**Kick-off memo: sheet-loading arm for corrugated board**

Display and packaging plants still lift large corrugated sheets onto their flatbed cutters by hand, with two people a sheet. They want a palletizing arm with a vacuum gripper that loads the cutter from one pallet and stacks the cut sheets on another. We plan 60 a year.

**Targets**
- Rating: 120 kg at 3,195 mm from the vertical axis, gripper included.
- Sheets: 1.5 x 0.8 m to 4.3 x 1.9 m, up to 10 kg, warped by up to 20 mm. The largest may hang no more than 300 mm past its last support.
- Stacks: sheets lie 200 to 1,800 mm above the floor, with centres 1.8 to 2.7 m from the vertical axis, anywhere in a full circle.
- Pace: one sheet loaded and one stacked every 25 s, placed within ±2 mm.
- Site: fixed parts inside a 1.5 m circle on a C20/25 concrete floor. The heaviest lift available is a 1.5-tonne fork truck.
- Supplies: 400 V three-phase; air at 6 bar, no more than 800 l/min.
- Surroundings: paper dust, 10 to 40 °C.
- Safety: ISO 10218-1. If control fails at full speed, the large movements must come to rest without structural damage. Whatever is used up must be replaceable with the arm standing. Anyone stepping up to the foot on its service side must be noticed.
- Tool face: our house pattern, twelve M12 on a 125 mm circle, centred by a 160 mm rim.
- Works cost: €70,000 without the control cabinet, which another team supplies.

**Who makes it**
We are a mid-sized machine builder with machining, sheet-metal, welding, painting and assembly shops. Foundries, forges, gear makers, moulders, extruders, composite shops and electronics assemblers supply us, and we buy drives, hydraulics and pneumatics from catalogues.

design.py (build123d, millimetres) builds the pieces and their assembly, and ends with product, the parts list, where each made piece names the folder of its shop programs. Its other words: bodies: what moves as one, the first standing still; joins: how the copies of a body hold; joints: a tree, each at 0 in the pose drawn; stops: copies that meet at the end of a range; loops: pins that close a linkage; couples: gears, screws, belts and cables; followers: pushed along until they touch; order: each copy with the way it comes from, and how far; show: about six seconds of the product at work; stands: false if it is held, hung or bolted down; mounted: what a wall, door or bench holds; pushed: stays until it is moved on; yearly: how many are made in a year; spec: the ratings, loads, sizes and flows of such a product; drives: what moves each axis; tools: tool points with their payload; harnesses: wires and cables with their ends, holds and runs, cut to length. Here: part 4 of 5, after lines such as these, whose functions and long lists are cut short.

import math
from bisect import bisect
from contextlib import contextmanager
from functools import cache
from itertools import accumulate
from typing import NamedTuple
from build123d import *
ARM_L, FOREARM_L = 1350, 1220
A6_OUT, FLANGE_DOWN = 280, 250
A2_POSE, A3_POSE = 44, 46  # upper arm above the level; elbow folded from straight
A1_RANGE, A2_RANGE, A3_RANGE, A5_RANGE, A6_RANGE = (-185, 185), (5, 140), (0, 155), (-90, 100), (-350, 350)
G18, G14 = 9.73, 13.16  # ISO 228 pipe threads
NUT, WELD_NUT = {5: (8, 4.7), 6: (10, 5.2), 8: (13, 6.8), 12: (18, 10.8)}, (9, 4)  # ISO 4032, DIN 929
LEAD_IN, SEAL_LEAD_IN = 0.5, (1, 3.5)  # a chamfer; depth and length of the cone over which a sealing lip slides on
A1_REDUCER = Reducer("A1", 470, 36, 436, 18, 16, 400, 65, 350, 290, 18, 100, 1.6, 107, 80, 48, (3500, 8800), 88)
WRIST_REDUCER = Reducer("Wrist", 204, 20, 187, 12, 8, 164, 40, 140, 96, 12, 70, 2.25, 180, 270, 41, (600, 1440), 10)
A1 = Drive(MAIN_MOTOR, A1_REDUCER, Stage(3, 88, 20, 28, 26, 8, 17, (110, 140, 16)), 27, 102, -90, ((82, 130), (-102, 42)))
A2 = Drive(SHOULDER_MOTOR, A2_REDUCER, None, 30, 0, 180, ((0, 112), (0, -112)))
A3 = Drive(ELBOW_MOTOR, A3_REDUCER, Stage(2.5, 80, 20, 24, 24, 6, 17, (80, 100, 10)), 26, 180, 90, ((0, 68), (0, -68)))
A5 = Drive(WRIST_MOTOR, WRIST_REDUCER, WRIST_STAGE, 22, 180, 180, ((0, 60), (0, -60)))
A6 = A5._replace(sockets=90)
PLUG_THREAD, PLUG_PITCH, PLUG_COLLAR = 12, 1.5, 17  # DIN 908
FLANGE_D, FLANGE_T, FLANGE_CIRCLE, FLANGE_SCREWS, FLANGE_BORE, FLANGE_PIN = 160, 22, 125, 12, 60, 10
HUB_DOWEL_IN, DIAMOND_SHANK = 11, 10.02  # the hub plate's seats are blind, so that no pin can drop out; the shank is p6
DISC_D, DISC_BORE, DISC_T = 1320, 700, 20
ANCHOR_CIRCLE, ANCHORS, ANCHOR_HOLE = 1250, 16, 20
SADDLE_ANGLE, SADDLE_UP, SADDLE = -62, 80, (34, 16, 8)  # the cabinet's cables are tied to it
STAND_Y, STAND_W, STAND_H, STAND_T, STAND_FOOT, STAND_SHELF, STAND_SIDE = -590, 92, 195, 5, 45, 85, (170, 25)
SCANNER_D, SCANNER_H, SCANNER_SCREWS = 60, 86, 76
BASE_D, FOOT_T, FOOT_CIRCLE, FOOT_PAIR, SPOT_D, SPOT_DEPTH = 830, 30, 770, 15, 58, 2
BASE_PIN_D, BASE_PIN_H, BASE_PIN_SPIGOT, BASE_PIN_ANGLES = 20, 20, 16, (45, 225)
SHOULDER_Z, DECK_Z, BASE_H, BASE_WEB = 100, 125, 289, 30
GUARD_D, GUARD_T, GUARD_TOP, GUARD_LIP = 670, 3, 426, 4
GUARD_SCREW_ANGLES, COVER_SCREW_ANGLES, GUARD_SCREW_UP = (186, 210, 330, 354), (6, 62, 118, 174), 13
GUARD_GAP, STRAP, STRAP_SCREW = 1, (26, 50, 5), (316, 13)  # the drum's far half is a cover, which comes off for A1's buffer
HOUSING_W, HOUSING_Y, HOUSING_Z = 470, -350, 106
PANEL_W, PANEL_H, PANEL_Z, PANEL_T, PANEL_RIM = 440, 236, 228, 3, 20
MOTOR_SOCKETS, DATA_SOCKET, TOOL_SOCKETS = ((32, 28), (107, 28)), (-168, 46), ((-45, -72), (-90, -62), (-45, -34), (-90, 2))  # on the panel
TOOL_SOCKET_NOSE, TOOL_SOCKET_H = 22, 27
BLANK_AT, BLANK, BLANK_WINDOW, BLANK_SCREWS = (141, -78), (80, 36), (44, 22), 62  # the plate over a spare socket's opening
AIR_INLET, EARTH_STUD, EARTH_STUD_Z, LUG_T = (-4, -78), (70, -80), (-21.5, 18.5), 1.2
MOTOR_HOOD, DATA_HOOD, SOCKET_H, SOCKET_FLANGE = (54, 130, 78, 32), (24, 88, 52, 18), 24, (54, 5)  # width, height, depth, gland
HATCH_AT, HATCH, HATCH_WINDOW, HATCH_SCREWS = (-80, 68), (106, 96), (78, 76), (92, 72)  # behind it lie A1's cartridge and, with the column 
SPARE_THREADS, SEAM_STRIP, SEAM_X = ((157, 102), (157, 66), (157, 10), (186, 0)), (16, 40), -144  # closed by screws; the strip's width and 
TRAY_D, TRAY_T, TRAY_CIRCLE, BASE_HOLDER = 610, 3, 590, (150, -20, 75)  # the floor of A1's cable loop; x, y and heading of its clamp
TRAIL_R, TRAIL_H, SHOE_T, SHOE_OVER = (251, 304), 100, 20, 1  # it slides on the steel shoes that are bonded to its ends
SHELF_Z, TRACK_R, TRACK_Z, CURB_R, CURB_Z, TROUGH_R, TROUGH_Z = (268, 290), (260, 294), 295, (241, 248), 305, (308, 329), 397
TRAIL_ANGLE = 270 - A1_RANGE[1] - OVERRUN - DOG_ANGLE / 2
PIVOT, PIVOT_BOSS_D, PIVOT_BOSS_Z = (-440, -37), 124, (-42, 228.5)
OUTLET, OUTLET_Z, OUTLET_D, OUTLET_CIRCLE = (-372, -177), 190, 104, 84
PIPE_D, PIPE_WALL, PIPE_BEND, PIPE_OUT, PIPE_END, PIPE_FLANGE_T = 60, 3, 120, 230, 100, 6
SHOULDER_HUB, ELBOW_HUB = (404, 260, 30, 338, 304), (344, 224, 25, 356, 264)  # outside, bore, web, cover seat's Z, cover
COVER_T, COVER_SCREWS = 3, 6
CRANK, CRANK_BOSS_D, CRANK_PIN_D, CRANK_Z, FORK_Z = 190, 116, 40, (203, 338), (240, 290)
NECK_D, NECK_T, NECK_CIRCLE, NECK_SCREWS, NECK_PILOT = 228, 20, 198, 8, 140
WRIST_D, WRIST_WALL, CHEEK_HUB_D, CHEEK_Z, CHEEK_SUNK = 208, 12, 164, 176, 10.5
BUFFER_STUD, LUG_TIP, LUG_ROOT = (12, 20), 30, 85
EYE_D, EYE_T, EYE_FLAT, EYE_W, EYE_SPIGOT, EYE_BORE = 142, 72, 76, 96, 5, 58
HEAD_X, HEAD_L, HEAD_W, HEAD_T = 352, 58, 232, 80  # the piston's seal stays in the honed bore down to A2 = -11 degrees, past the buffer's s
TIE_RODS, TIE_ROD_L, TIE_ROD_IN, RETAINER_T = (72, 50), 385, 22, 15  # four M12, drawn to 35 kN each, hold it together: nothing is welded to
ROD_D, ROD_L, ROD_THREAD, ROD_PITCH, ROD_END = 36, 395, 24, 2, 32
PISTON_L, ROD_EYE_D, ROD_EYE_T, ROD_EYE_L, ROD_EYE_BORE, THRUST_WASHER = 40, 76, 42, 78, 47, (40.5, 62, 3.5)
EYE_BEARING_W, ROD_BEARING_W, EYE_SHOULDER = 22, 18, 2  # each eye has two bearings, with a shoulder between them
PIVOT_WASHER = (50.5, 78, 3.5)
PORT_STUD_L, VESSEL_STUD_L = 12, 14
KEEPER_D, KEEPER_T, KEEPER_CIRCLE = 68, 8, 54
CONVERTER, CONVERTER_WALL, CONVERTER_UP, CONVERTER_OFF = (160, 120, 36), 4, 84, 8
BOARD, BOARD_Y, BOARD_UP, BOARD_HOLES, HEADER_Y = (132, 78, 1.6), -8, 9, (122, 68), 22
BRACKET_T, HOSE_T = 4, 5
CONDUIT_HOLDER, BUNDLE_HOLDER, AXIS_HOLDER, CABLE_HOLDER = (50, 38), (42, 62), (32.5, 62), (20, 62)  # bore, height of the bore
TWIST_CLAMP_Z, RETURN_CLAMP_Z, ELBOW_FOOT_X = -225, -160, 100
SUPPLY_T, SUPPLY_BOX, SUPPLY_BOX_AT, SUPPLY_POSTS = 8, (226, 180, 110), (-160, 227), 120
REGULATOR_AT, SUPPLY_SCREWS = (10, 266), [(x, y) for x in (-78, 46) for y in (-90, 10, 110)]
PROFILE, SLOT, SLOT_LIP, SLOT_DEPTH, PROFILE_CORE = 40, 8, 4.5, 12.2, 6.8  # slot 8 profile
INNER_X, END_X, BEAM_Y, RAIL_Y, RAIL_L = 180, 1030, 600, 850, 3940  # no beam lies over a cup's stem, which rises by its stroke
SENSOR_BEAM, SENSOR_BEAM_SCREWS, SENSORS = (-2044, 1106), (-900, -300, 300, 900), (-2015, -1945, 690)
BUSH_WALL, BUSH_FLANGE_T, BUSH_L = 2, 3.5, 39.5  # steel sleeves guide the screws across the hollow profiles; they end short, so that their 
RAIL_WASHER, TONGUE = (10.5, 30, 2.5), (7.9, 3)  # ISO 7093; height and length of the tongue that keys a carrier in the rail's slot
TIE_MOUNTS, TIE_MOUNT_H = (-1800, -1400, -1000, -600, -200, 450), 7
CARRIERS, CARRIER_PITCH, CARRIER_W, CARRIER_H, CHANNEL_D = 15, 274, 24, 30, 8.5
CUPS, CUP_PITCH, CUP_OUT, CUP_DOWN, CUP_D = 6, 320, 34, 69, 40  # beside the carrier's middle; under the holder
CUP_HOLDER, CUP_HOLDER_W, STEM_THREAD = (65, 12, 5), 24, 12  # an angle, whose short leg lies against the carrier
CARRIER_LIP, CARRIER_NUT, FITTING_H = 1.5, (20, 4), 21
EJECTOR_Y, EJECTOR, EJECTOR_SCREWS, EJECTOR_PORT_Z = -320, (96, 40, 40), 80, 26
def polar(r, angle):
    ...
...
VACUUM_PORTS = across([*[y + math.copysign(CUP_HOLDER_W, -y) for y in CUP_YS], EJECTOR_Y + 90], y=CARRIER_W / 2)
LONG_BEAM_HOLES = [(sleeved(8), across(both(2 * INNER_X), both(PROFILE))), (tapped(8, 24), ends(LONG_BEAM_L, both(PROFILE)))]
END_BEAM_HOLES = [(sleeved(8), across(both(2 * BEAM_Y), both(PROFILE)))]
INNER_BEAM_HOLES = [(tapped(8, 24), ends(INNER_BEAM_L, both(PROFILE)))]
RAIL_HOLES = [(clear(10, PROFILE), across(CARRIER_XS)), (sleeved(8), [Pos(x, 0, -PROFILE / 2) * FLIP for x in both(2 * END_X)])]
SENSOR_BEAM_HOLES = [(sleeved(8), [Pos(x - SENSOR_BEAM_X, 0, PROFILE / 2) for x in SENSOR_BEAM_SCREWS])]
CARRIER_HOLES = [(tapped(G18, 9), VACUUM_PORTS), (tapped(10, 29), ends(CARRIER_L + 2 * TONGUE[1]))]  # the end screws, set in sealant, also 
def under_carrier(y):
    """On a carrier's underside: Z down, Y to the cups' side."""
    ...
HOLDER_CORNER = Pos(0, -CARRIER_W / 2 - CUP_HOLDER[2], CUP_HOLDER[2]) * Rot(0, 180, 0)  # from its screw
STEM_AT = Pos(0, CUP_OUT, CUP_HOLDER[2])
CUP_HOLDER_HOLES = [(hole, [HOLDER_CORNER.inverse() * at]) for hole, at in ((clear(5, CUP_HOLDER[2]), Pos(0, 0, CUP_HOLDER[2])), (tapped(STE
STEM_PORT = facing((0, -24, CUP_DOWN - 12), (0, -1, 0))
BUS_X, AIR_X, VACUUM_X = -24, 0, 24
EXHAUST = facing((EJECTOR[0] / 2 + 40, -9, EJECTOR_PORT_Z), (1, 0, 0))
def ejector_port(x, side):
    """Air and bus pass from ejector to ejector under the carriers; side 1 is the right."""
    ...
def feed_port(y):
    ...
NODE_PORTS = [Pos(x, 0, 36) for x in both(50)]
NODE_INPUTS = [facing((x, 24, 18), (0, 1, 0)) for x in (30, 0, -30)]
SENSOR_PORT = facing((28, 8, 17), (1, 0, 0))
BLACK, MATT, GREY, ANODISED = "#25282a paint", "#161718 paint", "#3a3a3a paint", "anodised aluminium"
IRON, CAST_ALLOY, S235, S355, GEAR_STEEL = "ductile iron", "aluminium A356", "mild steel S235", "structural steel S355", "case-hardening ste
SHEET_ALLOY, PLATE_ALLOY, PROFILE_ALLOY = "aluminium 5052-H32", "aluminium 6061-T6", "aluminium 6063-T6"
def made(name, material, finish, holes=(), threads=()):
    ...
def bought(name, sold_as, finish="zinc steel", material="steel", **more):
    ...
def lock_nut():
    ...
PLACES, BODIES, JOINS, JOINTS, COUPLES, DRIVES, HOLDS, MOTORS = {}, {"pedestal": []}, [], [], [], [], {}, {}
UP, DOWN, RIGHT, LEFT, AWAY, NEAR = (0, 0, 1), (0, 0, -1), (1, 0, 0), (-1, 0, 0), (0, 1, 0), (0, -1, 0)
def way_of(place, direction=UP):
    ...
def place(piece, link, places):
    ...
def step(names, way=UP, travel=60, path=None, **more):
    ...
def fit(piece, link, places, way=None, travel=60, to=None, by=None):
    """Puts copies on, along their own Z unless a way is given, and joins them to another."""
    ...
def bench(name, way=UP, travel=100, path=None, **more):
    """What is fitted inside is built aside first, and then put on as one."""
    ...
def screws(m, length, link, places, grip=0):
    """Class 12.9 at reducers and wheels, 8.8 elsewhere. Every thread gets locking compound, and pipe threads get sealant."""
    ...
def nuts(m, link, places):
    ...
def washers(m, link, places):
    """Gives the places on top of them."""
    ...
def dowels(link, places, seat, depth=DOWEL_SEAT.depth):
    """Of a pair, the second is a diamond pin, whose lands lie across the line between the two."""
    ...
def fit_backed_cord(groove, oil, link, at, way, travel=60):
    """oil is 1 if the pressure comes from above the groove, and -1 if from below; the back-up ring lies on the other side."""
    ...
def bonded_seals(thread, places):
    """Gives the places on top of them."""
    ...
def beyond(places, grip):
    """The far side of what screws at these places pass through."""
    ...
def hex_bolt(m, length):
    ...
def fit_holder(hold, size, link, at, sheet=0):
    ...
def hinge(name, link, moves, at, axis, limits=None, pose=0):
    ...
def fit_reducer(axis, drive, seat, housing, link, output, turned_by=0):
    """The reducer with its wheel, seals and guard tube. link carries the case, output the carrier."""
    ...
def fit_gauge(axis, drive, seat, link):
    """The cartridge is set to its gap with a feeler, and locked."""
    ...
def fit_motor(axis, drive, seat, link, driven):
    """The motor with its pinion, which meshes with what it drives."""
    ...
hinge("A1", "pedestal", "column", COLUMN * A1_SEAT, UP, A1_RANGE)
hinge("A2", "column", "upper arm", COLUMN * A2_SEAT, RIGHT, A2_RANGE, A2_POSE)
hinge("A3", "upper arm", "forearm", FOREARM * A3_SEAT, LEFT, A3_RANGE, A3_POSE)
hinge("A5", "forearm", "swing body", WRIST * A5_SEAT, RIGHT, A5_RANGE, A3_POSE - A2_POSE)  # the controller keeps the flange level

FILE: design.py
hinge("A6", "swing body", "gripper", SWING * A6_SEAT, DOWN, A6_RANGE)  # the bare flange's range: near the arm or pedestal the controller must limit the wide frame

# Pedestal: MIG fillet welds
disc = fit(made("Floor disc", S235, "#6f706c paint", DISC_HOLES), "pedestal", Pos())
drum = fit(made("Pedestal drum", S235, GREY, DRUM_HOLES), "pedestal", Pos(0, 0, DISC_T), to=disc, by="weld")
top = fit(made("Pedestal top", S235, GREY, TOP_HOLES), "pedestal", BASE, to=drum, by="weld")
anchors = fit(bought("Anchor", "chemical anchor M16 with nut, drawn down to the floor", grams=110), "pedestal", washers(16, "pedestal", circle_of(ANCHOR_CIRCLE, ANCHORS, DISC_T)))  # their rods go 125 further, into the concrete
for kind, at in zip(("Round", "Flattened"), FOOT_PINS):
    fit(bought(f"{kind} locating pin", f"shouldered locating pin 20, {kind.lower()}, hardened", "steel", grams=50), "pedestal", BASE * at)
screws(8, 50, "pedestal", on(BASE, FOOT_PINS), BASE_PIN_H)
saddle = fit(bought("Tie saddle", "screw-on cable tie saddle, M5", "black plastic", "PA6", grams=3), "pedestal", Pos(0, 0, DISC_T) * SADDLE_AT)
screws(5, 14, "pedestal", [Pos(0, 0, DISC_T) * SADDLE_AT], SADDLE[2] - 5)

# Base and column
with bench("foot", UP, 100):
    base = fit(made("Base", IRON, BLACK, BASE_HOLES), "pedestal", BASE)
    TRAIL_AT = BASE * Pos(0, 0, TRACK_Z + SHOE_OVER)
    with bench("trailing buffer", UP, 120):
        trailing = fit(made("Trailing buffer", "TPU", "black rubber"), "trailing stop", TRAIL_AT)
        shoes = fit(made("Buffer shoe", S355, "zinc steel"), "trailing stop", on(TRAIL_AT, SHOES_AT), travel=10, to=trailing, by="glue")
    with bench("stop cover", AWAY, 360):  # in service it comes off, and the buffer lifts out, with A1 at +90 degrees
        stop_cover = fit(made("Stop cover", S235, MATT), "pedestal", BASE)
        fit(made("Cover lid", S235, MATT), "pedestal", BASE * Pos(0, 0, GUARD_TOP), to=stop_cover, by="weld")
    screws(6, 12, "pedestal", on(BASE, guard_screws(GUARD_D, COVER_SCREW_ANGLES)))
    base_earth = screws(8, 12, "pedestal", [BASE * BASE_EARTH_AT], LUG_T)
    with bench("column", UP, 200):
        column = fit(made("Column", IRON, BLACK, COLUMN_HOLES), "column", COLUMN)
        PIVOT_AT = COLUMN * Pos(*PIVOT, PIVOT_BOSS_Z[1])
        fit(made("Pivot pin", GEAR_STEEL, "steel", PIVOT_PIN_HOLES), "column", PIVOT_AT, travel=70, to=column, by="press")  # into the bare casting, on the press
        wheel = fit_reducer("A1", A1, COLUMN * A1_SEAT, column, "column", "pedestal")
        screws(10, 12, "column", on(COLUMN, TAIL_SCREWS))
    screws(16, 55, "pedestal", on(BASE, circle_of(A1_REDUCER.out_circle, A1_REDUCER.out_count, BASE_H - BASE_WEB, down=True)))
    fit_gauge("A1", A1, COLUMN * A1_SEAT, "pedestal")
    with bench("drum", NEAR, 360):
        guard = fit(made("Base drum", S235, MATT), "pedestal", BASE)
        with bench("connector housing", NEAR, 60):
            front = fit(made("Connector housing", S235, MATT), "pedestal", BASE * HOUSING, to=guard, by="weld")
            weld_nut = bought("Weld nut", "hexagon weld nut M5, plain", MATT, threads=threads_in([(tapped(5, WELD_NUT[1]), [Pos(0, 0, WELD_NUT[1])])]))
            fit(weld_nut, "pedestal", on(BASE * HOUSING, beyond(HOUSING_HOLES[0][1], GUARD_T)), to=front, by="weld")
        fit(made("Housing floor", S235, MATT), "pedestal", BASE * Pos(0, 0, HOUSING_Z - GUARD_T), NEAR, 120, front, "weld")
        lid = fit(made("Drum lid", S235, MATT), "pedestal", BASE * Pos(0, 0, GUARD_TOP), to=guard, by="weld")
        fit(made("Lid strap", S235, MATT, STRAP_HOLES), "pedestal", on(BASE * Pos(0, 0, -STRAP[2]), STRAP_SCREWS), DOWN, 20, lid, "weld")
    screws(6, 12, "pedestal", on(BASE, guard_screws(GUARD_D, GUARD_SCREW_ANGLES)))
    screws(5, 10, "pedestal", on(BASE, STRAP_SCREWS), GUARD_T)
    with bench("cable tray", DOWN, 220):
        fit(made("Cable tray", SHEET_ALLOY, "aluminium"), "pedestal", BASE * Pos(0, 0, SHOULDER_Z - TRAY_T))
        fit_holder("base", BUNDLE_HOLDER, "pedestal", BASE * BASE_HOLDER_AT, TRAY_T)
    screws(6, 12, "pedestal", on(BASE, TRAY_SCREWS), TRAY_T)
TRAIL_RANGE = both(180 - TRAIL_ANGLE)
hinge("trailing stop", "pedestal", "trailing stop", TRAIL_AT, UP, TRAIL_RANGE)
JOINTS[-1]["lifts_off"] = True  # it only rests in its track
for k in range(4):
    step(place(hex_bolt(24, 60), "pedestal", on(BASE * Pos(0, 0, FOOT_T - SPOT_DEPTH), FOOT_BOLTS[2 * k:2 * k + 2])), path=[(0, 0, 62), (*polar(300, 90 * k), 0)])

BOX = CONVERTER_BRACKET_AT * CONVERTER_AT
with bench("converter bracket", path=[(0, 0, 20), (0, -60, 0), (0, 0, 460)]):
    fit(made("Converter bracket", S235, MATT), "column", CONVERTER_BRACKET_AT)
    fit_holder("column", BUNDLE_HOLDER, "column", CONVERTER_BRACKET_AT * COLUMN_HOLDER_AT, BRACKET_T)
screws(6, 16, "column", on(COLUMN * A1_SEAT, CONVERTER_FEET), BRACKET_T)
fit_motor("A1", A1, COLUMN * A1_SEAT, "column", wheel)
fit_motor("A2", A2, COLUMN * A2_SEAT, "column", fit_reducer("A2", A2, COLUMN * A2_SEAT, column, "column", "upper arm", A2_POSE))
with bench("converter", path=[(0, 0, 130), (0, -85, 0), (0, 0, 350)]):  # through the arch, with both motors in place
    fit(made("Converter box", PLATE_ALLOY, ANODISED, CONVERTER_HOLES), "column", BOX)
    spacer = bought("Board spacer", f"hexagon standoff M3 x {SPACER_H}, male and female", "brass", "brass", grams=1, threads=stud(3, (0, 0, 0), (0, 0, -4)) + threads_in([(tapped(3, SPACER_H - 1), [Pos(0, 0, SPACER_H)])]))
    fit(spacer, "column", on(BOX * Pos(0, 0, CONVERTER_WALL), BOARD_SCREWS))
    fit(made("Converter board", "FR4", "green plastic"), "column", BOX * Pos(0, BOARD_Y, BOARD_UP))
    board_screws = screws(3, 5, "column", on(BOX * Pos(0, 0, BOARD_UP), BOARD_SCREWS), BOARD[2])
    ports = fit(bought("Converter socket", "M12 panel socket, 8 poles, with leads", "nickel", "brass", grams=14, threads=stud(12, (0, 0, 0), (0, 0, -5), 1)), "column", on(BOX, CONVERTER_SOCKETS))
    fit(made("Converter lid", SHEET_ALLOY, ANODISED), "column", BOX * Pos(0, 0, CONVERTER[2]))  # on a film of liquid gasket
    screws(4, 10, "column", on(BOX, CONVERTER_SCREWS), CONVERTER[2] + LID_T)
    standoff = bought("Box standoff", f"hexagon standoff M4 x {CONVERTER_OFF}, male and female", grams=3, threads=stud(4, (0, 0, 0), (0, 0, -8)) + threads_in([(tapped(4, CONVERTER_OFF - 1), [Pos(0, 0, CONVERTER_OFF)])]))
    fit(standoff, "column", on(BOX, beyond(CONVERTER_SCREWS, 0)))
screws(4, 10, "column", on(BOX, beyond(CONVERTER_SCREWS, CONVERTER_OFF)), BRACKET_T)

# Upper arm
with bench("upper arm", RIGHT, 200):
    fit(made("Upper arm", IRON, BLACK, ARM_HOLES), "upper arm", ARM)
    for s, seats in BUFFER_SEATS.items():
        sold_as = f"polyurethane stop buffer {s.d} x {s.length}, solid, 95 Shore A, on a steel plate with stud M{BUFFER_STUD[0]}"
        fit(bought(f"{s.name} buffer", sold_as, "black rubber", "TPU", grams=s.grams, threads=stud(BUFFER_STUD[0], (0, 0, 0), (0, 0, -BUFFER_STUD[1]))), "upper arm", on(ARM, seats), travel=30)
    for hold, at in zip(("arm low", "arm high"), ARM_HOLDERS_AT):
        fit_holder(hold, CONDUIT_HOLDER, "upper arm", ARM * at)


def bolt_hub(x, r, face, d, bore, web, seat, cover, name):
    screws(r.screw, screw_length(web, r.screw), "upper arm", on(ARM * Pos(x, 0), circle_of(r.out_circle, r.out_count, face + web)))
    lid = fit(made(name, SHEET_ALLOY, BLACK), "upper arm", ARM * Pos(x, 0, seat))
    screws(6, 12, "upper arm", on(ARM * Pos(x, 0), circle_of(cover - 20, COVER_SCREWS, seat, 0)), COVER_T)
    return lid


bolt_hub(*ARM_HUBS[0], "Shoulder cover")
fit_gauge("A2", A2, COLUMN * A2_SEAT, "column")

# Forearm with the elbow's drive
with bench("forearm", LEFT, 100):
    forearm = fit(made("Forearm", CAST_ALLOY, BLACK, FOREARM_HOLES), "forearm", FOREARM)
    fit_motor("A3", A3, FOREARM * A3_SEAT, "forearm", fit_reducer("A3", A3, FOREARM * A3_SEAT, forearm, "forearm", "upper arm", A3_POSE))
    with bench("elbow bracket", LEFT, 330):
        bracket = FOREARM * ELBOW_BRACKET_AT
        fit(made("Elbow bracket", S235, MATT), "forearm", bracket)
        fit_holder("elbow axis", AXIS_HOLDER, "forearm", bracket * TWIST_CLAMP_AT, HOSE_T)
        fit_holder("elbow", CABLE_HOLDER, "forearm", bracket * RETURN_CLAMP_AT, HOSE_T)
    screws(6, 14, "forearm", holder_holes(FOREARM * ELBOW_FOOT_AT)[1], HOSE_T)
    fit_holder("forearm", CONDUIT_HOLDER, "forearm", FOREARM * FOREARM_HOLDER_AT)
    dowels("forearm", [FOREARM * FOREARM_NOSE * NECK_DOWEL], forearm)
cover = bolt_hub(*ARM_HUBS[1], "Elbow cover")
fit_gauge("A3", A3, FOREARM * A3_SEAT, "forearm")
INLET_AT = ARM * Pos(ARM_L, 0, ELBOW_HUB[3])
inlet = fit(bought("Conduit elbow", "snap-in 90 degree fitting for 50 mm conduit", "black plastic", "PA6", grams=170), "upper arm", INLET_AT, to=cover, by="snap")
HOLDS["elbow hub"] = {"by": inlet, "at": (INLET_AT * Pos(-INLET_BEND - 12, 0, INLET_H)).position, "along": way_of(ARM, RIGHT)}

# Wrist
with bench("wrist", way_of(WRIST, RIGHT), 60):
    housing = fit(made("Wrist housing", CAST_ALLOY, BLACK, WRIST_HOLES), "forearm", WRIST)
    wheel = fit_reducer("A5", A5, WRIST * A5_SEAT, housing, "forearm", "swing body", A3_POSE - A2_POSE)
    with bench("swing body", RIGHT, 60):
        swing = fit(made("Swing body", CAST_ALLOY, BLACK, SWING_HOLES), "swing body", SWING)
        fit_motor("A6", A6, SWING * A6_SEAT, "swing body", fit_reducer("A6", A6, SWING * A6_SEAT, swing, "swing body", "gripper", 180 / WRIST_REDUCER.out_count))
        flange = fit(made("Tool flange", "alloy steel 42CrMo4", "blackened steel", FLANGE_HOLES), "gripper", TOOL, DOWN)
        screws(8, 25, "gripper", on(TOOL, FLANGE_HOLES[0][1]), -9)
        dowels("gripper", [TOOL * FLANGE_PIN_AT * FLIP], flange)
        fit_gauge("A6", A6, SWING * A6_SEAT, "swing body")
        with bench("hose bracket", UP, 60):
            fit(made("Hose bracket", S235, MATT), "swing body", SWING * HOSE_BRACKET_AT)
            fit_holder("swing", CONDUIT_HOLDER, "swing body", SWING * HOSE_BRACKET_AT * SWING_HOLDER_AT, HOSE_T)
        screws(6, 16, "swing body", on(SWING * A6_SEAT, HOSE_FEET), HOSE_T)
        UNION, sold_as = SWING * UNION_AT, "rotary union for air, 9 mm passage, 10 bar, with a slip ring for 4 x 2 A and fieldbus, long stem, M12 sockets and push-in ports"
        union = place(bought("Union housing", sold_as, "black anodised aluminium", "aluminium", grams=700, threads=threads_in(UNION_HOLES)), "swing body", [UNION])
        union += place(bought("Union rotor", sold_as, ANODISED, "aluminium", grams=650), "gripper", [UNION])
        step(union, UP, UNION_STEM_L + 20)
        screws(6, 14, "swing body", on(UNION, UNION_HEADS))
    screws(8, 45, "swing body", washers(8, "swing body", on(SWING * Pos(0, 0, -CHEEK_SUNK), CHEEK_SCREWS)))
    fit_gauge("A5", A5, WRIST * A5_SEAT, "forearm")
for seat in circle_of(NECK_CIRCLE, NECK_SCREWS):
    heads = washers(12, "forearm", [WRIST * NECK * seat * Pos(0, 0, NECK_T)])
    step(place(hex_bolt(12, 45), "forearm", heads), path=[way_of(WRIST * NECK) * 46, way_of(WRIST * NECK, seat.position * 2)])
fit_motor("A5", A5, WRIST * A5_SEAT, "forearm", wheel)

# Counterbalance
along = lambda x: BALANCER * Pos(x, 0) * ALONG
either_side = lambda middle, z: [middle * side * Pos(0, 0, z) for side in (Pos(), FLIP)]
ROD_EYE_AT, HEAD_AT, GLAND_AT = BALANCER * Pos(REACH.length, 0), along(HEAD_X), along(HEAD_X + HEAD_L)

# Tilted up, it slides onto its pin by hand, and then swings down into the fork. It is filled last
with bench("counterbalance", RIGHT, 260, turn={"at": BALANCER.position, "axis": RIGHT, "angle": 15}):
    forward, back = way_of(HEAD_AT), way_of(HEAD_AT, DOWN)
    eye = fit(made("Rear eye", S355, MATT, REAR_EYE_HOLES), "cylinder", BALANCER)
    fit(bought("Rear needle bearing", "drawn cup needle bearing HK5022-RS, 50 x 58 x 22, sealed on its outer side", "steel", grams=76), "cylinder", either_side(BALANCER, EYE_T / 2 - EYE_BEARING_W - LEAD_IN), to=eye, by="press")
    fit(made("Cylinder barrel", S355, MATT), "cylinder", along(EYE_FLAT))
    with bench("piston", forward, 260):
        studs = stud(ROD_THREAD, (0, 0, -PISTON_SEAT_L), (0, 0, 1 - PISTON_L), ROD_PITCH) + stud(ROD_THREAD, (0, 0, ROD_L), (0, 0, ROD_L + ROD_END), ROD_PITCH)
        fit(made("Piston rod", "steel C45", "chrome", threads=studs), "rod", along(ROD_FROM))
        fit_backed_cord(ROD_GROOVE, 1, "rod", along(ROD_FROM), back)
        piston = fit(made("Piston", "phosphor bronze", "bronze", PISTON_HOLES), "rod", along(ROD_FROM), back)
        fit(bought("Piston seal", "hydraulic piston seal 46 x 56 x 7, polyurethane u-cup, 400 bar", "blue plastic", "TPU", grams=6), "rod", along(ROD_FROM + PISTON_GROOVE[2]), back, to=piston, by="press")
    fit_backed_cord(BARREL_GROOVE, 1, "cylinder", along(EYE_FLAT), forward, 330)
    fit(made("Cylinder head", S355, MATT, HEAD_HOLES), "cylinder", HEAD_AT, travel=330)
    with bench("gland", forward, 320):
        gland = fit(made("Rod gland", "phosphor bronze", "bronze"), "cylinder", GLAND_AT)
        cord, cup, wiper = GLAND_GROOVES
        fit_backed_cord(cord, -1, "cylinder", GLAND_AT, back)
        fit(bought("Rod seal", "hydraulic rod seal 36 x 46 x 7, polyurethane u-cup, 400 bar", "blue plastic", "TPU", grams=5), "cylinder", GLAND_AT * Pos(0, 0, cup[3]) * FLIP, to=gland, by="press")
        fit(bought("Rod wiper", "hydraulic wiper seal 36 x 44 x 4/7, polyurethane", "blue plastic", "TPU", grams=3), "cylinder", GLAND_AT * Pos(0, 0, wiper[2]), to=gland, by="press")
    fit(made("Gland retainer", S355, MATT), "cylinder", GLAND_AT, travel=280)
    fit(bought("Tie rod", f"ROD M12x{TIE_ROD_L}", "blackened steel"), "cylinder", on(along(EYE_FLAT - TIE_ROD_IN + TIE_ROD_L), TIES), travel=TIE_ROD_L)
    nuts(12, "cylinder", on(GLAND_AT, RETAINER_HOLES[0][1]))
    eye = fit(made("Rod eye", "steel C45", MATT, ROD_EYE_HOLES), "rod", ROD_EYE_AT, forward)
    fit(bought("Rod needle bearing", "drawn cup needle bearing HK4018-RS, 40 x 47 x 18, sealed on its outer side", "steel", grams=42), "rod", either_side(ROD_EYE_AT, ROD_EYE_T / 2 - ROD_BEARING_W - LEAD_IN), to=eye, by="press")
    fit(bought("Thrust washer", "thrust washer {} x {} x {}, acetal".format(*THRUST_WASHER), "black plastic", "acetal (POM)", grams=9), "rod", either_side(ROD_EYE_AT, ROD_EYE_T / 2))
    vessel = bought("Accumulator", "diaphragm accumulator 0.75 l, 330 bar, M18x1.5, precharged with nitrogen to 134 bar", MATT, grams=2800, threads=stud(18, (0, 0, 0), (0, 0, -VESSEL_STUD_L), 1.5))
    for at, side in zip(bonded_seals("M18", on(HEAD_AT, VESSEL_PORTS)), (LEFT, RIGHT)):
        step(place(vessel, "cylinder", [at]), path=[back * 20, way_of(HEAD_AT, side) * 100])
    greaser = bought("Grease nipple", "grease nipple M6, straight", grams=3, threads=stud(6, (0, 0, 0), (0, 0, -5)))
    fit(greaser, "cylinder", BALANCER * REAR_NIPPLE, travel=10)
    fit(greaser, "rod", ROD_EYE_AT * ROD_NIPPLE, travel=10)
    (filler, burster), port_stud = bonded_seals("M12", on(HEAD_AT, GALLERY_ENDS)), stud(PLUG_THREAD, (0, 0, 0), (0, 0, -PORT_STUD_L), PLUG_PITCH)
    fit(bought("Filling valve", "filling coupling M12x1.5 with check valve and cap, 400 bar", grams=45, threads=port_stud), "cylinder", filler)
    fit(bought("Bursting disc", "bursting disc plug M12x1.5, 330 bar", "brass", "brass", grams=25, threads=port_stud), "cylinder", burster)
    fit(bought("Pressure gauge", "pressure gauge 63, 0 to 400 bar, G1/4 at the back", "stainless steel", grams=200, threads=stud(G14, (0, 0, 0), (0, 0, -PORT_STUD_L))), "cylinder", bonded_seals("G 1/4", [HEAD_AT * GAUGE_PORT]))
fit(bought("Pivot washer", "thrust washer {} x {} x {}, acetal".format(*PIVOT_WASHER), "black plastic", "acetal (POM)", grams=14), "column", PIVOT_AT * Pos(0, 0, PIVOT_PIN_OUT - PIVOT_WASHER[2]))
fit(made("Pivot cap", S235, "zinc steel"), "column", PIVOT_AT * Pos(0, 0, PIVOT_PIN_OUT))
screws(12, 30, "column", [PIVOT_AT], PIVOT_PIN_OUT + PIVOT_CAP_T)
fit(made("Crank pin", GEAR_STEEL, "steel"), "upper arm", ARM * Pos(0, CRANK, CRANK_Z[1]), travel=150)
screws(6, 20, "upper arm", on(ARM, KEEPER_SCREWS), KEEPER_T)
hinge("cylinder swing", "column", "cylinder", BALANCER, RIGHT, (-25, 3))
JOINTS.append({"name": "rod stroke", "type": "slide", "on": "cylinder", "moves": "rod", "at": GLAND_AT.position, "axis": way_of(GLAND_AT), "range": [-80, 126]})

PIPE_AT = COLUMN * Pos(*OUTLET, OUTLET_Z)
with bench("cable pipe", RIGHT, 40):
    pipe = fit(made("Cable pipe", S235, MATT), "column", PIPE_AT)
    fit(made("Pipe flange", S235, MATT), "column", PIPE_AT, LEFT, 20, pipe, "weld")
screws(6, 16, "column", on(PIPE_AT, circle_of(OUTLET_CIRCLE, 3, PIPE_FLANGE_T)))
PIPE_MOUTH = PIPE_AT * facing((PIPE_BEND + PIPE_END, 0, PIPE_OUT), (1, 0, 0))
gland = fit(bought("Conduit gland", "slit end clamp for 50 mm conduit", "black plastic", "PA6", grams=80), "column", PIPE_MOUTH, travel=30, to=pipe, by="clamp")
screws(5, 20, "column", [PIPE_MOUTH * EAR_SCREW])
nuts(5, "column", beyond([PIPE_MOUTH * EAR_SCREW], EAR_W))
HOLDS["pipe"] = {"by": gland, "at": (PIPE_MOUTH * Pos(0, 0, 13)).position, "along": AWAY}

# Tool supply
SUPPLY = FOREARM * FOREARM_REAR
SUPPLY_UNITS = {}
with bench("tool supply", way_of(SUPPLY), 40):
    fit(made("Supply plate", PLATE_ALLOY, MATT, SUPPLY_HOLES), "forearm", SUPPLY)
    for name, sold_as, finish, at in (("Tool junction", "junction module, 24 V and fieldbus, M12, IP67", MATT, JUNCTION_AT), ("Air regulator", "filter regulator with shut-off valve, G1/2, 6 bar, 3000 l/min, in a hood", "#39424f paint", REGULATOR_AT)):
        unit = SUPPLY * Pos(*at, SUPPLY_T)
        SUPPLY_UNITS[fit(bought(name, sold_as, finish, "aluminium", grams=800, threads=threads_in(UNIT_HOLES)), "forearm", unit)] = on(unit, SUPPLY_PORTS)
        screws(6, 16, "forearm", on(unit, UNIT_SCREWS), SUPPLY_T)
    post_h = SUPPLY_BOX[2] - HOOD_T
    fit(bought("Hood post", f"hexagon standoff M6 x {post_h}, male and female", grams=70, threads=stud(6, (0, 0, 0), (0, 0, -8)) + threads_in([(tapped(6, 18), [Pos(0, 0, post_h)])])), "forearm", on(SUPPLY, POSTS))
    fit(made("Supply hood", SHEET_ALLOY, MATT), "forearm", SUPPLY * Pos(*SUPPLY_BOX_AT, SUPPLY_T + post_h), travel=130)
    screws(6, 12, "forearm", on(SUPPLY, POSTS), SUPPLY_BOX[2])
screws(10, 25, "forearm", [SUPPLY * Pos(*p) for p in SUPPLY_SCREWS], SUPPLY_T)

# Gripper
CROSSWISE = Rot(0, 0, 90)
NODE_AT = TOOL * facing((70, PROFILE / 2 - BEAM_Y, FRAME_Z + PROFILE / 2), AWAY, LEFT)
SENSORS_AT = [TOOL * facing((x, -BEAM_Y - PROFILE / 2, FRAME_TOP + PROFILE / 2), NEAR, RIGHT) for x in SENSORS]
CARRIERS_AT = [TOOL * Pos(x, 0, RAIL_Z) * CROSSWISE for x in CARRIER_XS]
EJECTORS_AT = [at * under_carrier(EJECTOR_Y) for at in CARRIERS_AT]
EJECTOR_FEET = [p for at in EJECTORS_AT for p in on(at, grid_of(both(EJECTOR_SCREWS), [0]))]
HOLDERS_AT = [at * under_carrier(y) for at in CARRIERS_AT for y in CUP_YS]
FITTINGS_AT = [at * p for at in CARRIERS_AT for p in VACUUM_PORTS]


def slot_nuts(places, way, travel):
    nut = bought("Slot nut", "T-slot nut for profile, slot 8, M8, steel", grams=12, threads=threads_in([(tapped(8, 7.6), [Pos(0, 0, 1.2)])]))
    fit(nut, "gripper", [p * Pos(0, 0, -SLOT_LIP) for p in places], way, travel)


def sleeved_screws(m, length, places):
    fit(bought(f"Sleeve M{m}", f"flanged steel spacer sleeve {m + 0.5} x {m + 2 * BUSH_WALL} x {BUSH_L}"), "gripper", places, travel=PROFILE + 2)
    screws(m, length, "gripper", places, BUSH_FLANGE_T)


with bench("gripper frame", DOWN, 60):
    near, far = TOOL * Pos(0, -BEAM_Y, FRAME_Z) * Rot(0, 0, 180), TOOL * Pos(0, BEAM_Y, FRAME_Z)
    fit(made("Long beam", PROFILE_ALLOY, ANODISED, LONG_BEAM_HOLES), "gripper", near)
    slot_nuts(on(TOOL, grid_of(SENSOR_BEAM_SCREWS, [-BEAM_Y], FRAME_TOP)) + on(NODE_AT, grid_of(both(128), [0])), RIGHT, LONG_BEAM_L)
    fit(made("Inner beam", PROFILE_ALLOY, ANODISED, INNER_BEAM_HOLES), "gripper", [TOOL * Pos(x, 0, FRAME_Z) * CROSSWISE for x in both(2 * INNER_X)], AWAY)
    slot_nuts([TOOL * Pos(0, 0, FRAME_TOP) * p * CROSSWISE for p in HUB_SCREWS], AWAY, INNER_BEAM_L)
    fit("Long beam", "gripper", far, AWAY)
    sleeved_screws(8, 60, [at * p for at in (near, far) for p in LONG_BEAM_HOLES[0][1]])
    end_beams = [TOOL * Rot(0, 0, a) * Pos(0, END_X, FRAME_Z) for a in (90, -90)]
    fit(made("End beam", PROFILE_ALLOY, ANODISED), "gripper", end_beams)
    sleeved_screws(8, 60, [at * p for at in end_beams for p in END_BEAM_HOLES[0][1]])
    hub = TOOL * Pos(0, 0, FRAME_TOP)
    dowels("gripper", on(hub, HUB_HOLES[2][1]), fit(made("Hub plate", PLATE_ALLOY, ANODISED), "gripper", hub), HUB_DOWEL_IN)
    screws(8, 25, "gripper", on(hub, HUB_HOLES[1][1]))
    beam = TOOL * Pos(SENSOR_BEAM_X, -BEAM_Y, FRAME_TOP + PROFILE / 2)
    fit(made("Sensor beam", PROFILE_ALLOY, ANODISED), "gripper", beam)
    sleeved_screws(8, 55, on(beam, SENSOR_BEAM_HOLES[0][1]))
    mounts = on(TOOL, grid_of(TIE_MOUNTS, [-BEAM_Y], FRAME_TOP + PROFILE))
    fit(bought("Tie mount", "push-in cable tie mount for slot 8", "black plastic", "PA6", grams=2), "gripper", mounts, to="Sensor beam-1", by="snap")
    slot_nuts(SENSORS_AT, LEFT, SENSOR_BEAM_L)
    fit(bought("Sheet sensor", "laser distance sensor 24 V 1 W, with lead", "black plastic", "PA6", grams=90), "gripper", SENSORS_AT)
    screws(8, 40, "gripper", SENSORS_AT, 30)
    fit(bought("Bus node", "fieldbus node 24 V 3 W, three inputs, M12, IP67", "black plastic", "PA6", grams=220), "gripper", NODE_AT)
    screws(8, 16, "gripper", on(NODE_AT, grid_of(both(128), [0], 6)))
    fit(made("Gripper adapter", PLATE_ALLOY, "black anodised aluminium"), "gripper", TOOL)
flange_screws = screws(12, 70, "gripper", washers(12, "gripper", on(hub, circle_of(FLANGE_CIRCLE, FLANGE_SCREWS, down=True))))
rails = [TOOL * Rot(0, 0, a) * Pos(0, RAIL_Y, RAIL_Z) for a in (180, 0)]
for at in rails:
    slot_nuts([at * p * Pos(0, 0, -PROFILE) * CROSSWISE for p in RAIL_HOLES[1][1]], way_of(at, AWAY), 50)
with bench("suction grid", DOWN, 60):
    fit(made("Cup carrier", PROFILE_ALLOY, ANODISED, CARRIER_HOLES), "gripper", CARRIERS_AT)
    carrier_nut = bought("Carrier nut", "flat slot nut {} x {}, M5".format(*CARRIER_NUT), grams=12, threads=threads_in([(tapped(5, CARRIER_NUT[1]), [Pos(0, 0, CARRIER_NUT[1])])]))
    fit(carrier_nut, "gripper", beyond(HOLDERS_AT + EJECTOR_FEET, CARRIER_LIP), AWAY, CARRIER_L)
    for at in rails:
        fit(made("Rail", PROFILE_ALLOY, ANODISED), "gripper", at, way_of(at, AWAY))
    rail_screws = [at * p for at in rails for p in RAIL_HOLES[0][1]]
    fit(bought("Rail washer", "large washer ISO7093 M10, 30 x 2.5", grams=12), "gripper", rail_screws, travel=15)
    screws(10, 65, "gripper", rail_screws, RAIL_WASHER[2])  # drawn to 4 kN only (7 N m), which the rail's lips bear; the tongues take the torque
    fittings = fit(bought("Hose fitting", "push-in pneumatic fitting G1/8, 8 mm tube, straight, 10 bar", "nickel", "brass", grams=16, threads=stud(G18, (0, 0, 0), (0, 0, -6))), "gripper", FITTINGS_AT, travel=10)
    fit(made("Cup holder", PROFILE_ALLOY, ANODISED, CUP_HOLDER_HOLES), "gripper", [at * HOLDER_CORNER for at in HOLDERS_AT], DOWN, 15)
    screws(5, 10, "gripper", HOLDERS_AT, CUP_HOLDER[2])
    stems_at = [at * STEM_AT for at in HOLDERS_AT]
    stem = bought("Cup stem", "sprung cup stem M12x1 with flow valve, 25 mm stroke, swivel port for 8 mm hose", "nickel", "aluminium", grams=55, threads=stud(STEM_THREAD, (0, 0, 0), (0, 0, -34), 1))
    stems = fit(stem, "gripper", stems_at, travel=36)
    cup = bought("Suction cup", "bellows suction cup 40 mm, 1.5 folds, polyurethane, 42 N", "#8f8416 rubber", "rubber", grams=7)
    fit(cup, "gripper", [at * Pos(0, 0, CUP_DOWN) for at in stems_at], travel=20, to=stems, by="press")
    ejector = lambda name, more: bought(name, f"vacuum ejector 24 V 2 W, 1.0 mm nozzle, 46 l/min of air, with valve, filter, vacuum switch and bus{more}", "#41609a plastic", "PA6", grams=260)
    middle = CARRIERS // 2
    last = ", with blanking plug and bus terminator"
    kinds = {0: ("Left ejector", last), middle: ("Feed ejector", ", with supply ports"), CARRIERS - 1: ("Right ejector", last)}
    EJECTORS = [fit(ejector(*kinds.get(k, ("Ejector", ""))), "gripper", at, travel=20) for k, at in enumerate(EJECTORS_AT)]
    *_, last_on_grid = screws(5, 45, "gripper", EJECTOR_FEET, EJECTOR[2])
sleeved_screws(8, 55, [at * p for at in rails for p in RAIL_HOLES[1][1]])

# Connector panel and the cabinet's plugs
FRONT = BASE * HOUSING * PANEL_AT * Pos(0, 0, PANEL_T)
behind = lambda at: FRONT * Pos(*at, -PANEL_T) * FLIP
with bench("panel", NEAR, 60):
    fit(made("Connector panel", S235, MATT, PANEL_HOLES), "pedestal", BASE * HOUSING * PANEL_AT)
    for hood, at in HOODS:
        kind = "Motor" if hood is MOTOR_HOOD else "Data"
        fit(bought(f"{kind} socket", f"heavy-duty panel socket, {kind.lower()} insert, screw locking", "aluminium", "aluminium", grams=6 * hood[0], threads=threads_in(socket_holes(hood))), "pedestal", FRONT * Pos(*at))
        screws(5, 14, "pedestal", on(FRONT * Pos(*at), socket_screws(hood, SOCKET_FLANGE[1])))
        nuts(5, "pedestal", on(FRONT * Pos(*at), beyond(socket_screws(hood), PANEL_T)))
    thread = stud(BULKHEAD, (0, 0, 0), (0, 0, -14), 1.5)
    _, *spares = fit(bought("Tool socket", "M17 panel socket, 4 poles", "nickel", "brass", grams=50, threads=thread), "pedestal", [FRONT * Pos(*at) for at in TOOL_SOCKETS])
    fit(bought("Socket cap", "push-on sealing cap 22", "#7a2320 rubber", "rubber NBR", grams=3), "pedestal", [FRONT * Pos(*at, TOOL_SOCKET_H) for at in TOOL_SOCKETS[1:]], to=spares, by="press")
    blank = FRONT * Pos(*BLANK_AT)
    fit(made("Blanking plate", SHEET_ALLOY, ANODISED), "pedestal", blank)
    screws(5, 14, "pedestal", on(blank, BLANK_FEET), PANEL_T)
    nuts(5, "pedestal", on(blank, beyond(BLANK_FEET, PANEL_T)))
    fit(bought("Air inlet", "bulkhead push-in fitting for 14 mm hose", "#3f6fb5 plastic", "brass", grams=45, threads=thread), "pedestal", FRONT * Pos(*AIR_INLET))
    fit(lock_nut(), "pedestal", [behind(at) for at in (*TOOL_SOCKETS, AIR_INLET)])
    earth = fit(bought("Earth stud", "threaded stud M8 x 40", threads=stud(8, *[(0, 0, z) for z in EARTH_STUD_Z])), "pedestal", FRONT * Pos(*EARTH_STUD))
    for z in (0, NUT[8][1] + LUG_T):  # one pair of nuts clamps the bare panel, the next the two lugs
        nuts(8, "pedestal", [side * Pos(0, 0, z) for side in (FRONT * Pos(*EARTH_STUD), behind(EARTH_STUD))])
screws(5, 10, "pedestal", on(FRONT, PANEL_SCREWS))
fit(made("Service plate", S235, MATT, SERVICE_HOLES), "pedestal", BASE * HOUSING * SERVICE_AT)
screws(5, 10, "pedestal", on(BASE * HOUSING * SERVICE_AT, SERVICE_SCREWS), PANEL_T)
screws(5, 8, "pedestal", on(BASE * HOUSING * PANEL_AT, SPARE_FEET))
for name, at, feet in (("Hatch cover", FRONT * Pos(*HATCH_AT), HATCH_FEET), ("Seam strip", BASE * HOUSING * SERVICE_AT * Pos(SEAM_X, 0, PANEL_T), SEAM_FEET)):
    fit(made(name, S235, BLACK), "pedestal", at)
    screws(5, 8, "pedestal", on(at, feet))
for hood, at in HOODS:
    kind = "Motor" if hood is MOTOR_HOOD else "Data"
    fit(bought(f"{kind} plug", f"heavy-duty hood plug, {kind.lower()} insert, side entry", "aluminium", "aluminium", grams=9 * hood[0]), "pedestal", FRONT * Pos(*at, SOCKET_H))
    screws(6, 16, "pedestal", on(FRONT * Pos(*at), hood_screws(hood, SOCKET_H + 6)))

# Scanner
fit(made("Scanner stand", S235, "#d9b40c paint", STAND_HOLES), "pedestal", STAND, UP)
screws(8, 16, "pedestal", STAND_FEET, STAND_T)
fit(bought("Laser scanner", "safety laser scanner 24 V 4 W, two outputs, with lead", "black plastic", "PC", grams=300), "pedestal", SCANNER)
screws(5, 10, "pedestal", on(SCANNER, grid_of(both(SCANNER_SCREWS), [0], 4)))

# ---------------------------------------------------------------- Wiring
# The cabinet is left out. It fuses every rail; its safety board takes the emergency stops, the gate and the scanner's two outputs, cuts the drives and lets the brakes close.
# Motor rail: one inverter an axis, 400 V three-phase. A1 and A2 23 A without end and 60 A for two seconds, A3 17 A and 37 A, through motor socket 1; A5 and A6 7 A and 17 A, through motor socket 2.
# Brake rail: 24 V from the cabinet's brake outputs, up to 2 A for A1 and A2, 1 A for A3, 0.6 A a wrist axis, on two cores of each motor's cable.
# Converter rail: 24 V, 0.2 A, through the data socket. The converter excites and reads five resolvers and thermistors, and answers on RS-485.
# Tool rail: 24 V, 1.5 A, with the fieldbus, through the tool socket, the junction and A6's slip ring to the bus node, its three sensors and fifteen ejectors.
# Air: 6 bar, through the inlet, the regulator and A6's rotary union to the ejectors, which take 690 l/min together; the last of them still gets 4.8 bar.
# Earth: 16 mm2 to the stud on the panel and on to the base casting, and one core in each motor's cable.
HARNESSES = []


def at(frame, *point):
    return (frame * Pos(*point)).position


def end(copy, by, mouth, **more):
    return {"on": copy, "by": by, "at": mouth.position, "out": way_of(mouth), **more}


def breakout(name, frame, point, along):
    HOLDS[name] = {"at": at(frame, *point), "along": way_of(frame, along)}


def run(*stations, cover=None):
    """Ends and holds in turn, with the free length and the fitter's points between them."""
    return {"via": list(stations), **({"cover": cover} if cover else {})}


def harness(name, ends, runs, cables=(), wires=(), **more):
    holds = {s: HOLDS[s] for r in runs for s in r["via"] if isinstance(s, str) and s not in ends}
    HARNESSES.append({"name": name, "ends": ends, "holds": holds, "runs": runs, "cables": list(cables), "wires": list(wires), **more})


def lead(name, ends, cable, length, *points, **more):
    """A harness of one cable between two ends."""
    first, last = ends
    harness(name, ends, [run(first, length, *points, last)], [{**cable, "from": first, "to": last}], **more)


RESOLVER_CORES = ["red", "black", "yellow", "green", "pink", "grey", "white", "brown"]
BUS_CORES = [("+24V", "brown"), ("GND", "blue"), ("BUS_A", "white"), ("BUS_B", "black")]
BUS_PINS = {"+24V": 1, "BUS_A": 2, "GND": 3, "BUS_B": 4}  # M12, A-coded: brown, white, blue, black
POWER_PINS = {"M23 6": "126345", "M40 6": ["U", "V", "W", "PE", "+", "-"]}  # the contacts of U, V, W, earth and the brake; M23 has its earth contact in the third place
RESOLVER_PORT, DATA_PORT = {"A1": 5, "A2": 4, "A3": 2, "A5": 1, "A6": 0}, 3
CONDUIT, PATCH = "conduit 37", {"kind": "M12 sensor cable", "d": 4.5, "amps": 0.7}


def hose(d, bore, colour="blue"):
    return {"kind": f"PU hose {d}x{bore} {colour}", "d": d}


def resolver_nets(axis):
    return ["EXC_P", "EXC_N", f"SIN_{axis}", "MID", f"COS_{axis}", "MID", f"TEMP_{axis}", "GND"]


def resolver_cable(axis):
    return {"kind": "8x0.25 screened twisted-pair torsion robot cable", "d": 6.8, "from": f"converter {axis}", "to": f"resolver {axis}",
            "cores": [[net, str(k), str(k), colour, 0.05] for k, (net, colour) in enumerate(zip(resolver_nets(axis), RESOLVER_CORES), 1)]}


def motor_cable(axis, socket, first):
    amps = MOTORS[axis][3].amps
    size, d, brake = (6, 15, 2) if amps > 18 else (4, 13, 1) if amps > 8 else (1, 8.8, 0.6)
    cores = [("U", "brown", amps), ("V", "black", amps), ("W", "grey", amps), ("PE", "green-yellow", 0), ("BRAKE", "red 0.75 mm2", brake), ("BRAKE_RET", "white 0.75 mm2", brake)]
    return {"kind": f"6x{size} screened torsion robot cable", "d": d, "from": socket, "to": f"motor {axis}",
            "cores": [[net if net == "PE" else f"{net}_{axis}", str(first + k), POWER_PINS[MOTORS[axis][3].plug[0]][k], colour, a] for k, (net, colour, a) in enumerate(cores)]}


def bus_cable(start, finish, amps, prefix=""):
    return {"kind": "4x0.75 screened twisted-pair torsion robot cable", "d": 7, "from": start, "to": finish,
            "cores": [[prefix + net, str(BUS_PINS[net]), str(BUS_PINS[net]), colour, amps if k < 3 else 0.05] for k, (net, colour) in enumerate(BUS_CORES, 1)]}


def converter_end(k):
    return end(ports[k], "M12 8", BOX * CONVERTER_SOCKETS[k] * Pos(0, 0, 14), keyed="numbered sleeve")

def motor_end(axis):
    """A1's plug stands right over the rising bundle, and is an angled one."""
    return end(MOTORS[axis][0], MOTORS[axis][3].plug[0], MOTORS[axis][1], **({"exit": DOWN} if axis == "A1" else {}))


def resolver_end(axis):
    return end(MOTORS[axis][0], "M23 12", MOTORS[axis][2])


def panel_end(copy, by, point, depth, **more):
    return end(copy, by, FRONT * Pos(*point, -depth) * FLIP, **more)


WORLD = Pos()
A1_LOOP = [(195, 145), (215, 130), (220, 125), (220, 125), (215, 125), (190, 125), (140, 135), (80, 175)]  # radius and height of the bundle on its tray, every eighth of a turn
JUNCTION, REGULATOR = SUPPLY_UNITS
breakout("panel", BASE * BASE_HOLDER_AT, (-110, 22, BUNDLE_HOLDER[1]), (1, -0.45, 0))
breakout("hub", WORLD, (0, 0, 1100), UP)
breakout("tail", WORLD, (105, -140, 1185), (0, -1, -0.3))
breakout("elbow exit", FOREARM, (0, 0, TWIST_CLAMP_Z - 32), DOWN)
breakout("inside", FOREARM, (215, 0, -62), RIGHT)
breakout("wrist", FOREARM, (920, -20, -195), RIGHT)
breakout("supply out", FOREARM, (120, 240, -90), (1, -0.25, -0.2))
breakout("hose", FOREARM, (600, 0, -160), RIGHT)
breakout("head", SWING, (A6_OUT + 8, 91, -66), UP)
for k, x in enumerate(TIE_MOUNTS):
    HOLDS[f"beam {k}"] = {"tie": f"Tie mount-{k + 1}", "at": at(TOOL, x, -BEAM_Y, FRAME_TOP + PROFILE + TIE_MOUNT_H + 4.5), "along": RIGHT}

harness("Arm", {
    **{f"socket {k + 1}": panel_end(f"Motor socket-{k + 1}", "lead", point, 12, row=UP, pitch=5) for k, point in enumerate(MOTOR_SOCKETS)},
    "data": panel_end("Data socket-1", "lead", DATA_SOCKET, 12, row=UP, pitch=3), "tool": panel_end("Tool socket-1", "lead", TOOL_SOCKETS[0], 14, row=UP, pitch=3),
    "air": panel_end("Air inlet-1", "fitting", AIR_INLET, 14), "converter data": converter_end(DATA_PORT),
    **{f"motor {axis}": {**motor_end(axis), "fitted_in_place": True} for axis in MOTORS},
    **{f"resolver {axis}": {**resolver_end(axis), "fitted_in_place": True} for axis in ("A3", "A5", "A6")},
    **{f"converter {axis}": converter_end(RESOLVER_PORT[axis]) for axis in ("A3", "A5", "A6")},
    **{f"junction {way}": end(JUNCTION, "M12 4", mouth, keyed="male in, female out") for way, mouth in zip(("in", "out"), SUPPLY_UNITS[JUNCTION])},
    **{f"regulator {way}": end(REGULATOR, "fitting", mouth) for way, mouth in zip(("in", "out"), SUPPLY_UNITS[REGULATOR])},
    "union bus": end(union[0], "M12 4", UNION * UNION_IN[0]), "union air": end(union[0], "fitting", UNION * UNION_IN[1]),
}, [
    *[run(name, length, "panel") for name, length in (("socket 1", 270), ("socket 2", 255), ("data", 400), ("tool", 280), ("air", 260))],
    run("panel", 114, "base", 1600, *[at(BASE, *polar(r, 45 * k), z) for k, (r, z) in enumerate(A1_LOOP, 1)], (0, 0, 850), (0, 0, 980), "column", 32, "hub", cover="sleeve"),
    run("hub", 170, "motor A1"), run("hub", 420, (-55, 15, 1200), (-150, 110, 1180), "motor A2"), run("hub", 290, (-8, -8, 1220), (-10, 40, 1270), "converter data"),
    run("hub", 250, (45, -35, 1190), "tail", cover="ties"), *[run(f"converter {axis}", 320, (x, 40, 1275), "tail") for axis, x in (("A3", 30), ("A5", 48), ("A6", 66))],
    run("tail", 760, (100, -290, 1075), (190, -372, 1028), (300, -372, 1028), (385, -337, 1028), (420, -252, 1028), "pipe", cover="ties"),
    run("pipe", 950, (425, 100, 1050), (432, 380, 1230), "arm low", 760, "arm high", 189, "elbow hub", cover=CONDUIT),
    run("elbow hub", 706, at(ARM, ARM_L - 18, 0, 408), at(ARM, ARM_L, 0, 350), "elbow axis", 32, "elbow exit"),
    run("elbow exit", 305, at(FOREARM, 64, 0, -322), "elbow", 150, "inside", cover="ties"),
    run("elbow exit", 425, at(FOREARM, 0, 80, -325), at(FOREARM, -85, 200, -312), "motor A3"), run("elbow exit", 290, at(FOREARM, 15, 70, -305), at(FOREARM, -30, 160, -295), "resolver A3"),
    run("elbow exit", 410, at(FOREARM, -20, 50, -300), at(FOREARM, -25, 130, -235), at(FOREARM, -80, 182, -190), "junction in"),
    run("elbow exit", 660, at(FOREARM, 30, 55, -315), at(FOREARM, 45, 140, -240), at(FOREARM, -20, 235, -110), "regulator in"),
    run("junction out", 350, "supply out"), run("regulator out", 400, "supply out"), run("supply out", 565, at(FOREARM, 380, 110, -150), "hose", cover="sleeve"),
    run("inside", 780, at(FOREARM, 600, -35, -55), at(FOREARM, 800, -40, -102), "wrist", cover="sleeve"), run("wrist", 110, "motor A5"), run("wrist", 130, "resolver A5"),
    run("inside", 417, at(FOREARM, 320, 0, -70), at(FOREARM, 420, 0, -110), "hose", 50, "forearm", cover="sleeve"),
    # The outer hose curves back up to the swing body, so that A6 keeps its range
    run("forearm", 1350, (-250, 2170, 2085), (-420, 2350, 1935), (-440, 2530, 1915), (-380, 2720, 2010), (-230, 2820, 2165), "swing", cover=CONDUIT), run("swing", 34, "head"),
    run("head", 435, at(SWING, 290, 100, 120), at(SWING, 220, 112, 185), "motor A6"), run("head", 335, at(SWING, 300, 115, 110), at(SWING, 260, 115, 150), "resolver A6"),
    run("head", 125, "union bus"), run("head", 128, "union air"),
], [
    motor_cable("A1", "socket 1", 1), motor_cable("A2", "socket 1", 7), motor_cable("A3", "socket 1", 13), motor_cable("A5", "socket 2", 1), motor_cable("A6", "socket 2", 7),
    *[resolver_cable(axis) for axis in ("A3", "A5", "A6")], bus_cable("data", "converter data", 0.2), bus_cable("tool", "junction in", 1.5, "TOOL_"), bus_cable("junction out", "union bus", 1.5, "TOOL_"),
    {**hose(14, 10, "black"), "from": "air", "to": "regulator in"}, {**hose(12, 9, "black"), "from": "regulator out", "to": "union air"},
], after=flange_screws[-1])
lead("Gripper bus", {"stem bus": end(union[1], "M12 4", UNION * UNION_OUT[0], exit=NEAR), "node": end("Bus node-1", "M12 4", NODE_AT * NODE_PORTS[1], keyed="male in, female out")}, bus_cable("stem bus", "node", 1.5, "TOOL_"), 525)
lead("Gripper air", {"stem air": end(union[1], "fitting", UNION * UNION_OUT[1]), "ejectors": end("Feed ejector-1", "fitting", EJECTORS_AT[middle] * feed_port(-10))}, hose(12, 9, "black"), 640, at(TOOL, -50, -90, -112), at(TOOL, -110, -380, -120), at(TOOL, -70, -445, -165), after=flange_screws[-1])
lead("Resolver A1", {"converter A1": converter_end(RESOLVER_PORT["A1"]), "resolver A1": resolver_end("A1")}, resolver_cable("A1"), 190)
lead("Resolver A2", {"converter A2": converter_end(RESOLVER_PORT["A2"]), "resolver A2": resolver_end("A2")}, resolver_cable("A2"), 300, (-85, 115, 1290))
for k, cores in {**{k: zip(resolver_nets(axis), RESOLVER_CORES) for axis, k in RESOLVER_PORT.items()}, DATA_PORT: BUS_CORES}.items():
    harness(f"Converter lead {k + 1}", {"socket": end(ports[k], "lead", BOX * CONVERTER_SOCKETS[k] * Pos(0, 0, -5) * FLIP, row=LEFT, pitch=1.4), "header": {"board": "Converter board-1", "ref": f"J{k + 1}", "keyed": "reaches its own header only"}},
            [run("socket", 52, "header")], wires=[[net, f"socket.{BUS_PINS[net] if k == DATA_PORT else pin}", f"header.{pin}", f"AWG26 {colour}", 0.2] for pin, (net, colour) in enumerate(cores, 1)], after=ports[-1])

for k, (a, b) in enumerate(zip(EJECTORS_AT, EJECTORS_AT[1:])):
    for kind, by, x, cable, length in (("air", "fitting", AIR_X, hose(8, 6), 228), ("bus", "M12 4", BUS_X, PATCH, 148)):
        lead(f"Ejector {kind} {k + 1}", {f"{kind} out": end(EJECTORS[k], by, a * ejector_port(x, 1)), f"{kind} in": end(EJECTORS[k + 1], by, b * ejector_port(x, -1))}, cable, length, after=last_on_grid)
# A loop of hose leads from each stem to its carrier's channel, and one from the channel to the ejector
MOUTHS = [p * Pos(0, 0, FITTING_H) for p in FITTINGS_AT]
for k, (fitting, mouth) in enumerate(zip(fittings, MOUTHS)):
    row, port = divmod(k, CUPS + 1)
    unit, port_at, length = (stems[k - row], stems_at[k - row] * STEM_PORT, 185) if port < CUPS else (EJECTORS[row], EJECTORS_AT[row] * ejector_port(VACUUM_X, -1), 150)
    lead(f"Vacuum hose {k + 1}", {"channel": end(fitting, "fitting", mouth), "port": end(unit, "fitting", port_at)}, hose(8, 6), length, after=last_on_grid)
VACUUM_WAY = [(stems_at[0] * Pos(0, 0, CUP_DOWN), stems_at[0] * STEM_PORT), (MOUTHS[0], MOUTHS[CUPS]), (EJECTORS_AT[0] * ejector_port(VACUUM_X, -1), EJECTORS_AT[0] * EXHAUST)]
lead("Ejector feed", {"node out": end("Bus node-1", "M12 4", NODE_AT * NODE_PORTS[0]), "feed": end("Feed ejector-1", "M12 4", EJECTORS_AT[middle] * feed_port(10))}, {**PATCH, "amps": 1.3}, 195)
harness("Sensors", {**{f"sensor {k}": end(f"Sheet sensor-{k + 1}", "lead", sensor * SENSOR_PORT) for k, sensor in enumerate(SENSORS_AT)},
                    **{f"input {k}": end("Bus node-1", "M12 4", NODE_AT * port, keyed="numbered sleeve") for k, port in enumerate(NODE_INPUTS)}},
        [run("sensor 0", 235, at(TOOL, -1950, -BEAM_Y - 20, 22), "beam 0"), run("sensor 1", 150, "beam 0"), *[run(f"beam {k}", TIE_MOUNTS[k + 1] - TIE_MOUNTS[k] + 2, f"beam {k + 1}") for k in range(4)],
         run("beam 4", 280, at(TOOL, 0, -565, 35), "input 0"), run("beam 4", 325, at(TOOL, 20, -570, 50), "input 1"),
         run("sensor 2", 730, at(TOOL, 830, -BEAM_Y - 37, -5), at(TOOL, 920, -BEAM_Y - 10, 0), at(TOOL, 830, -BEAM_Y + 12, 0), "beam 5", 390, at(TOOL, 140, -565, 35), "input 2")],
        [{**PATCH, "amps": 0.05, "from": f"sensor {k}", "to": f"input {k}"} for k in range(len(SENSORS))])

harness("Earth bond", {"stud": {"on": earth, "by": "ring M8", "at": at(behind(EARTH_STUD), 0, 0, NUT[8][1]), "out": RIGHT, "row": AWAY},
                       "casting": {"on": base_earth, "by": "ring M8", "at": (BASE * BASE_EARTH_AT).position, "out": way_of(BASE_EARTH_AT, NEAR), "row": UP}},
        [run("stud", 165, "casting")], wires=[["PE", "stud.1", "casting.1", "16 mm2 green-yellow flex"]], after=base_earth)

# The cabinet's cables hang down the drum and leave along the floor disc
breakout("drop", WORLD, (48, -450, 420), (0.15, 0, -1))
breakout("floor", WORLD, (455, -60, 42), AWAY)
HOLDS["saddle"] = {"tie": saddle, "at": at(Pos(0, 0, DISC_T) * SADDLE_AT, 0, 10, SADDLE[2] + 23), "along": way_of(SADDLE_AT, NEAR)}
cabinet_plug = lambda kind, k, hood, point: end(f"{kind} socket-{k}", "heavy-duty", FRONT * Pos(*point, SOCKET_H) * hood_gland(hood) * Pos(0, 0, 3), drawn=f"{kind} plug-{k}")
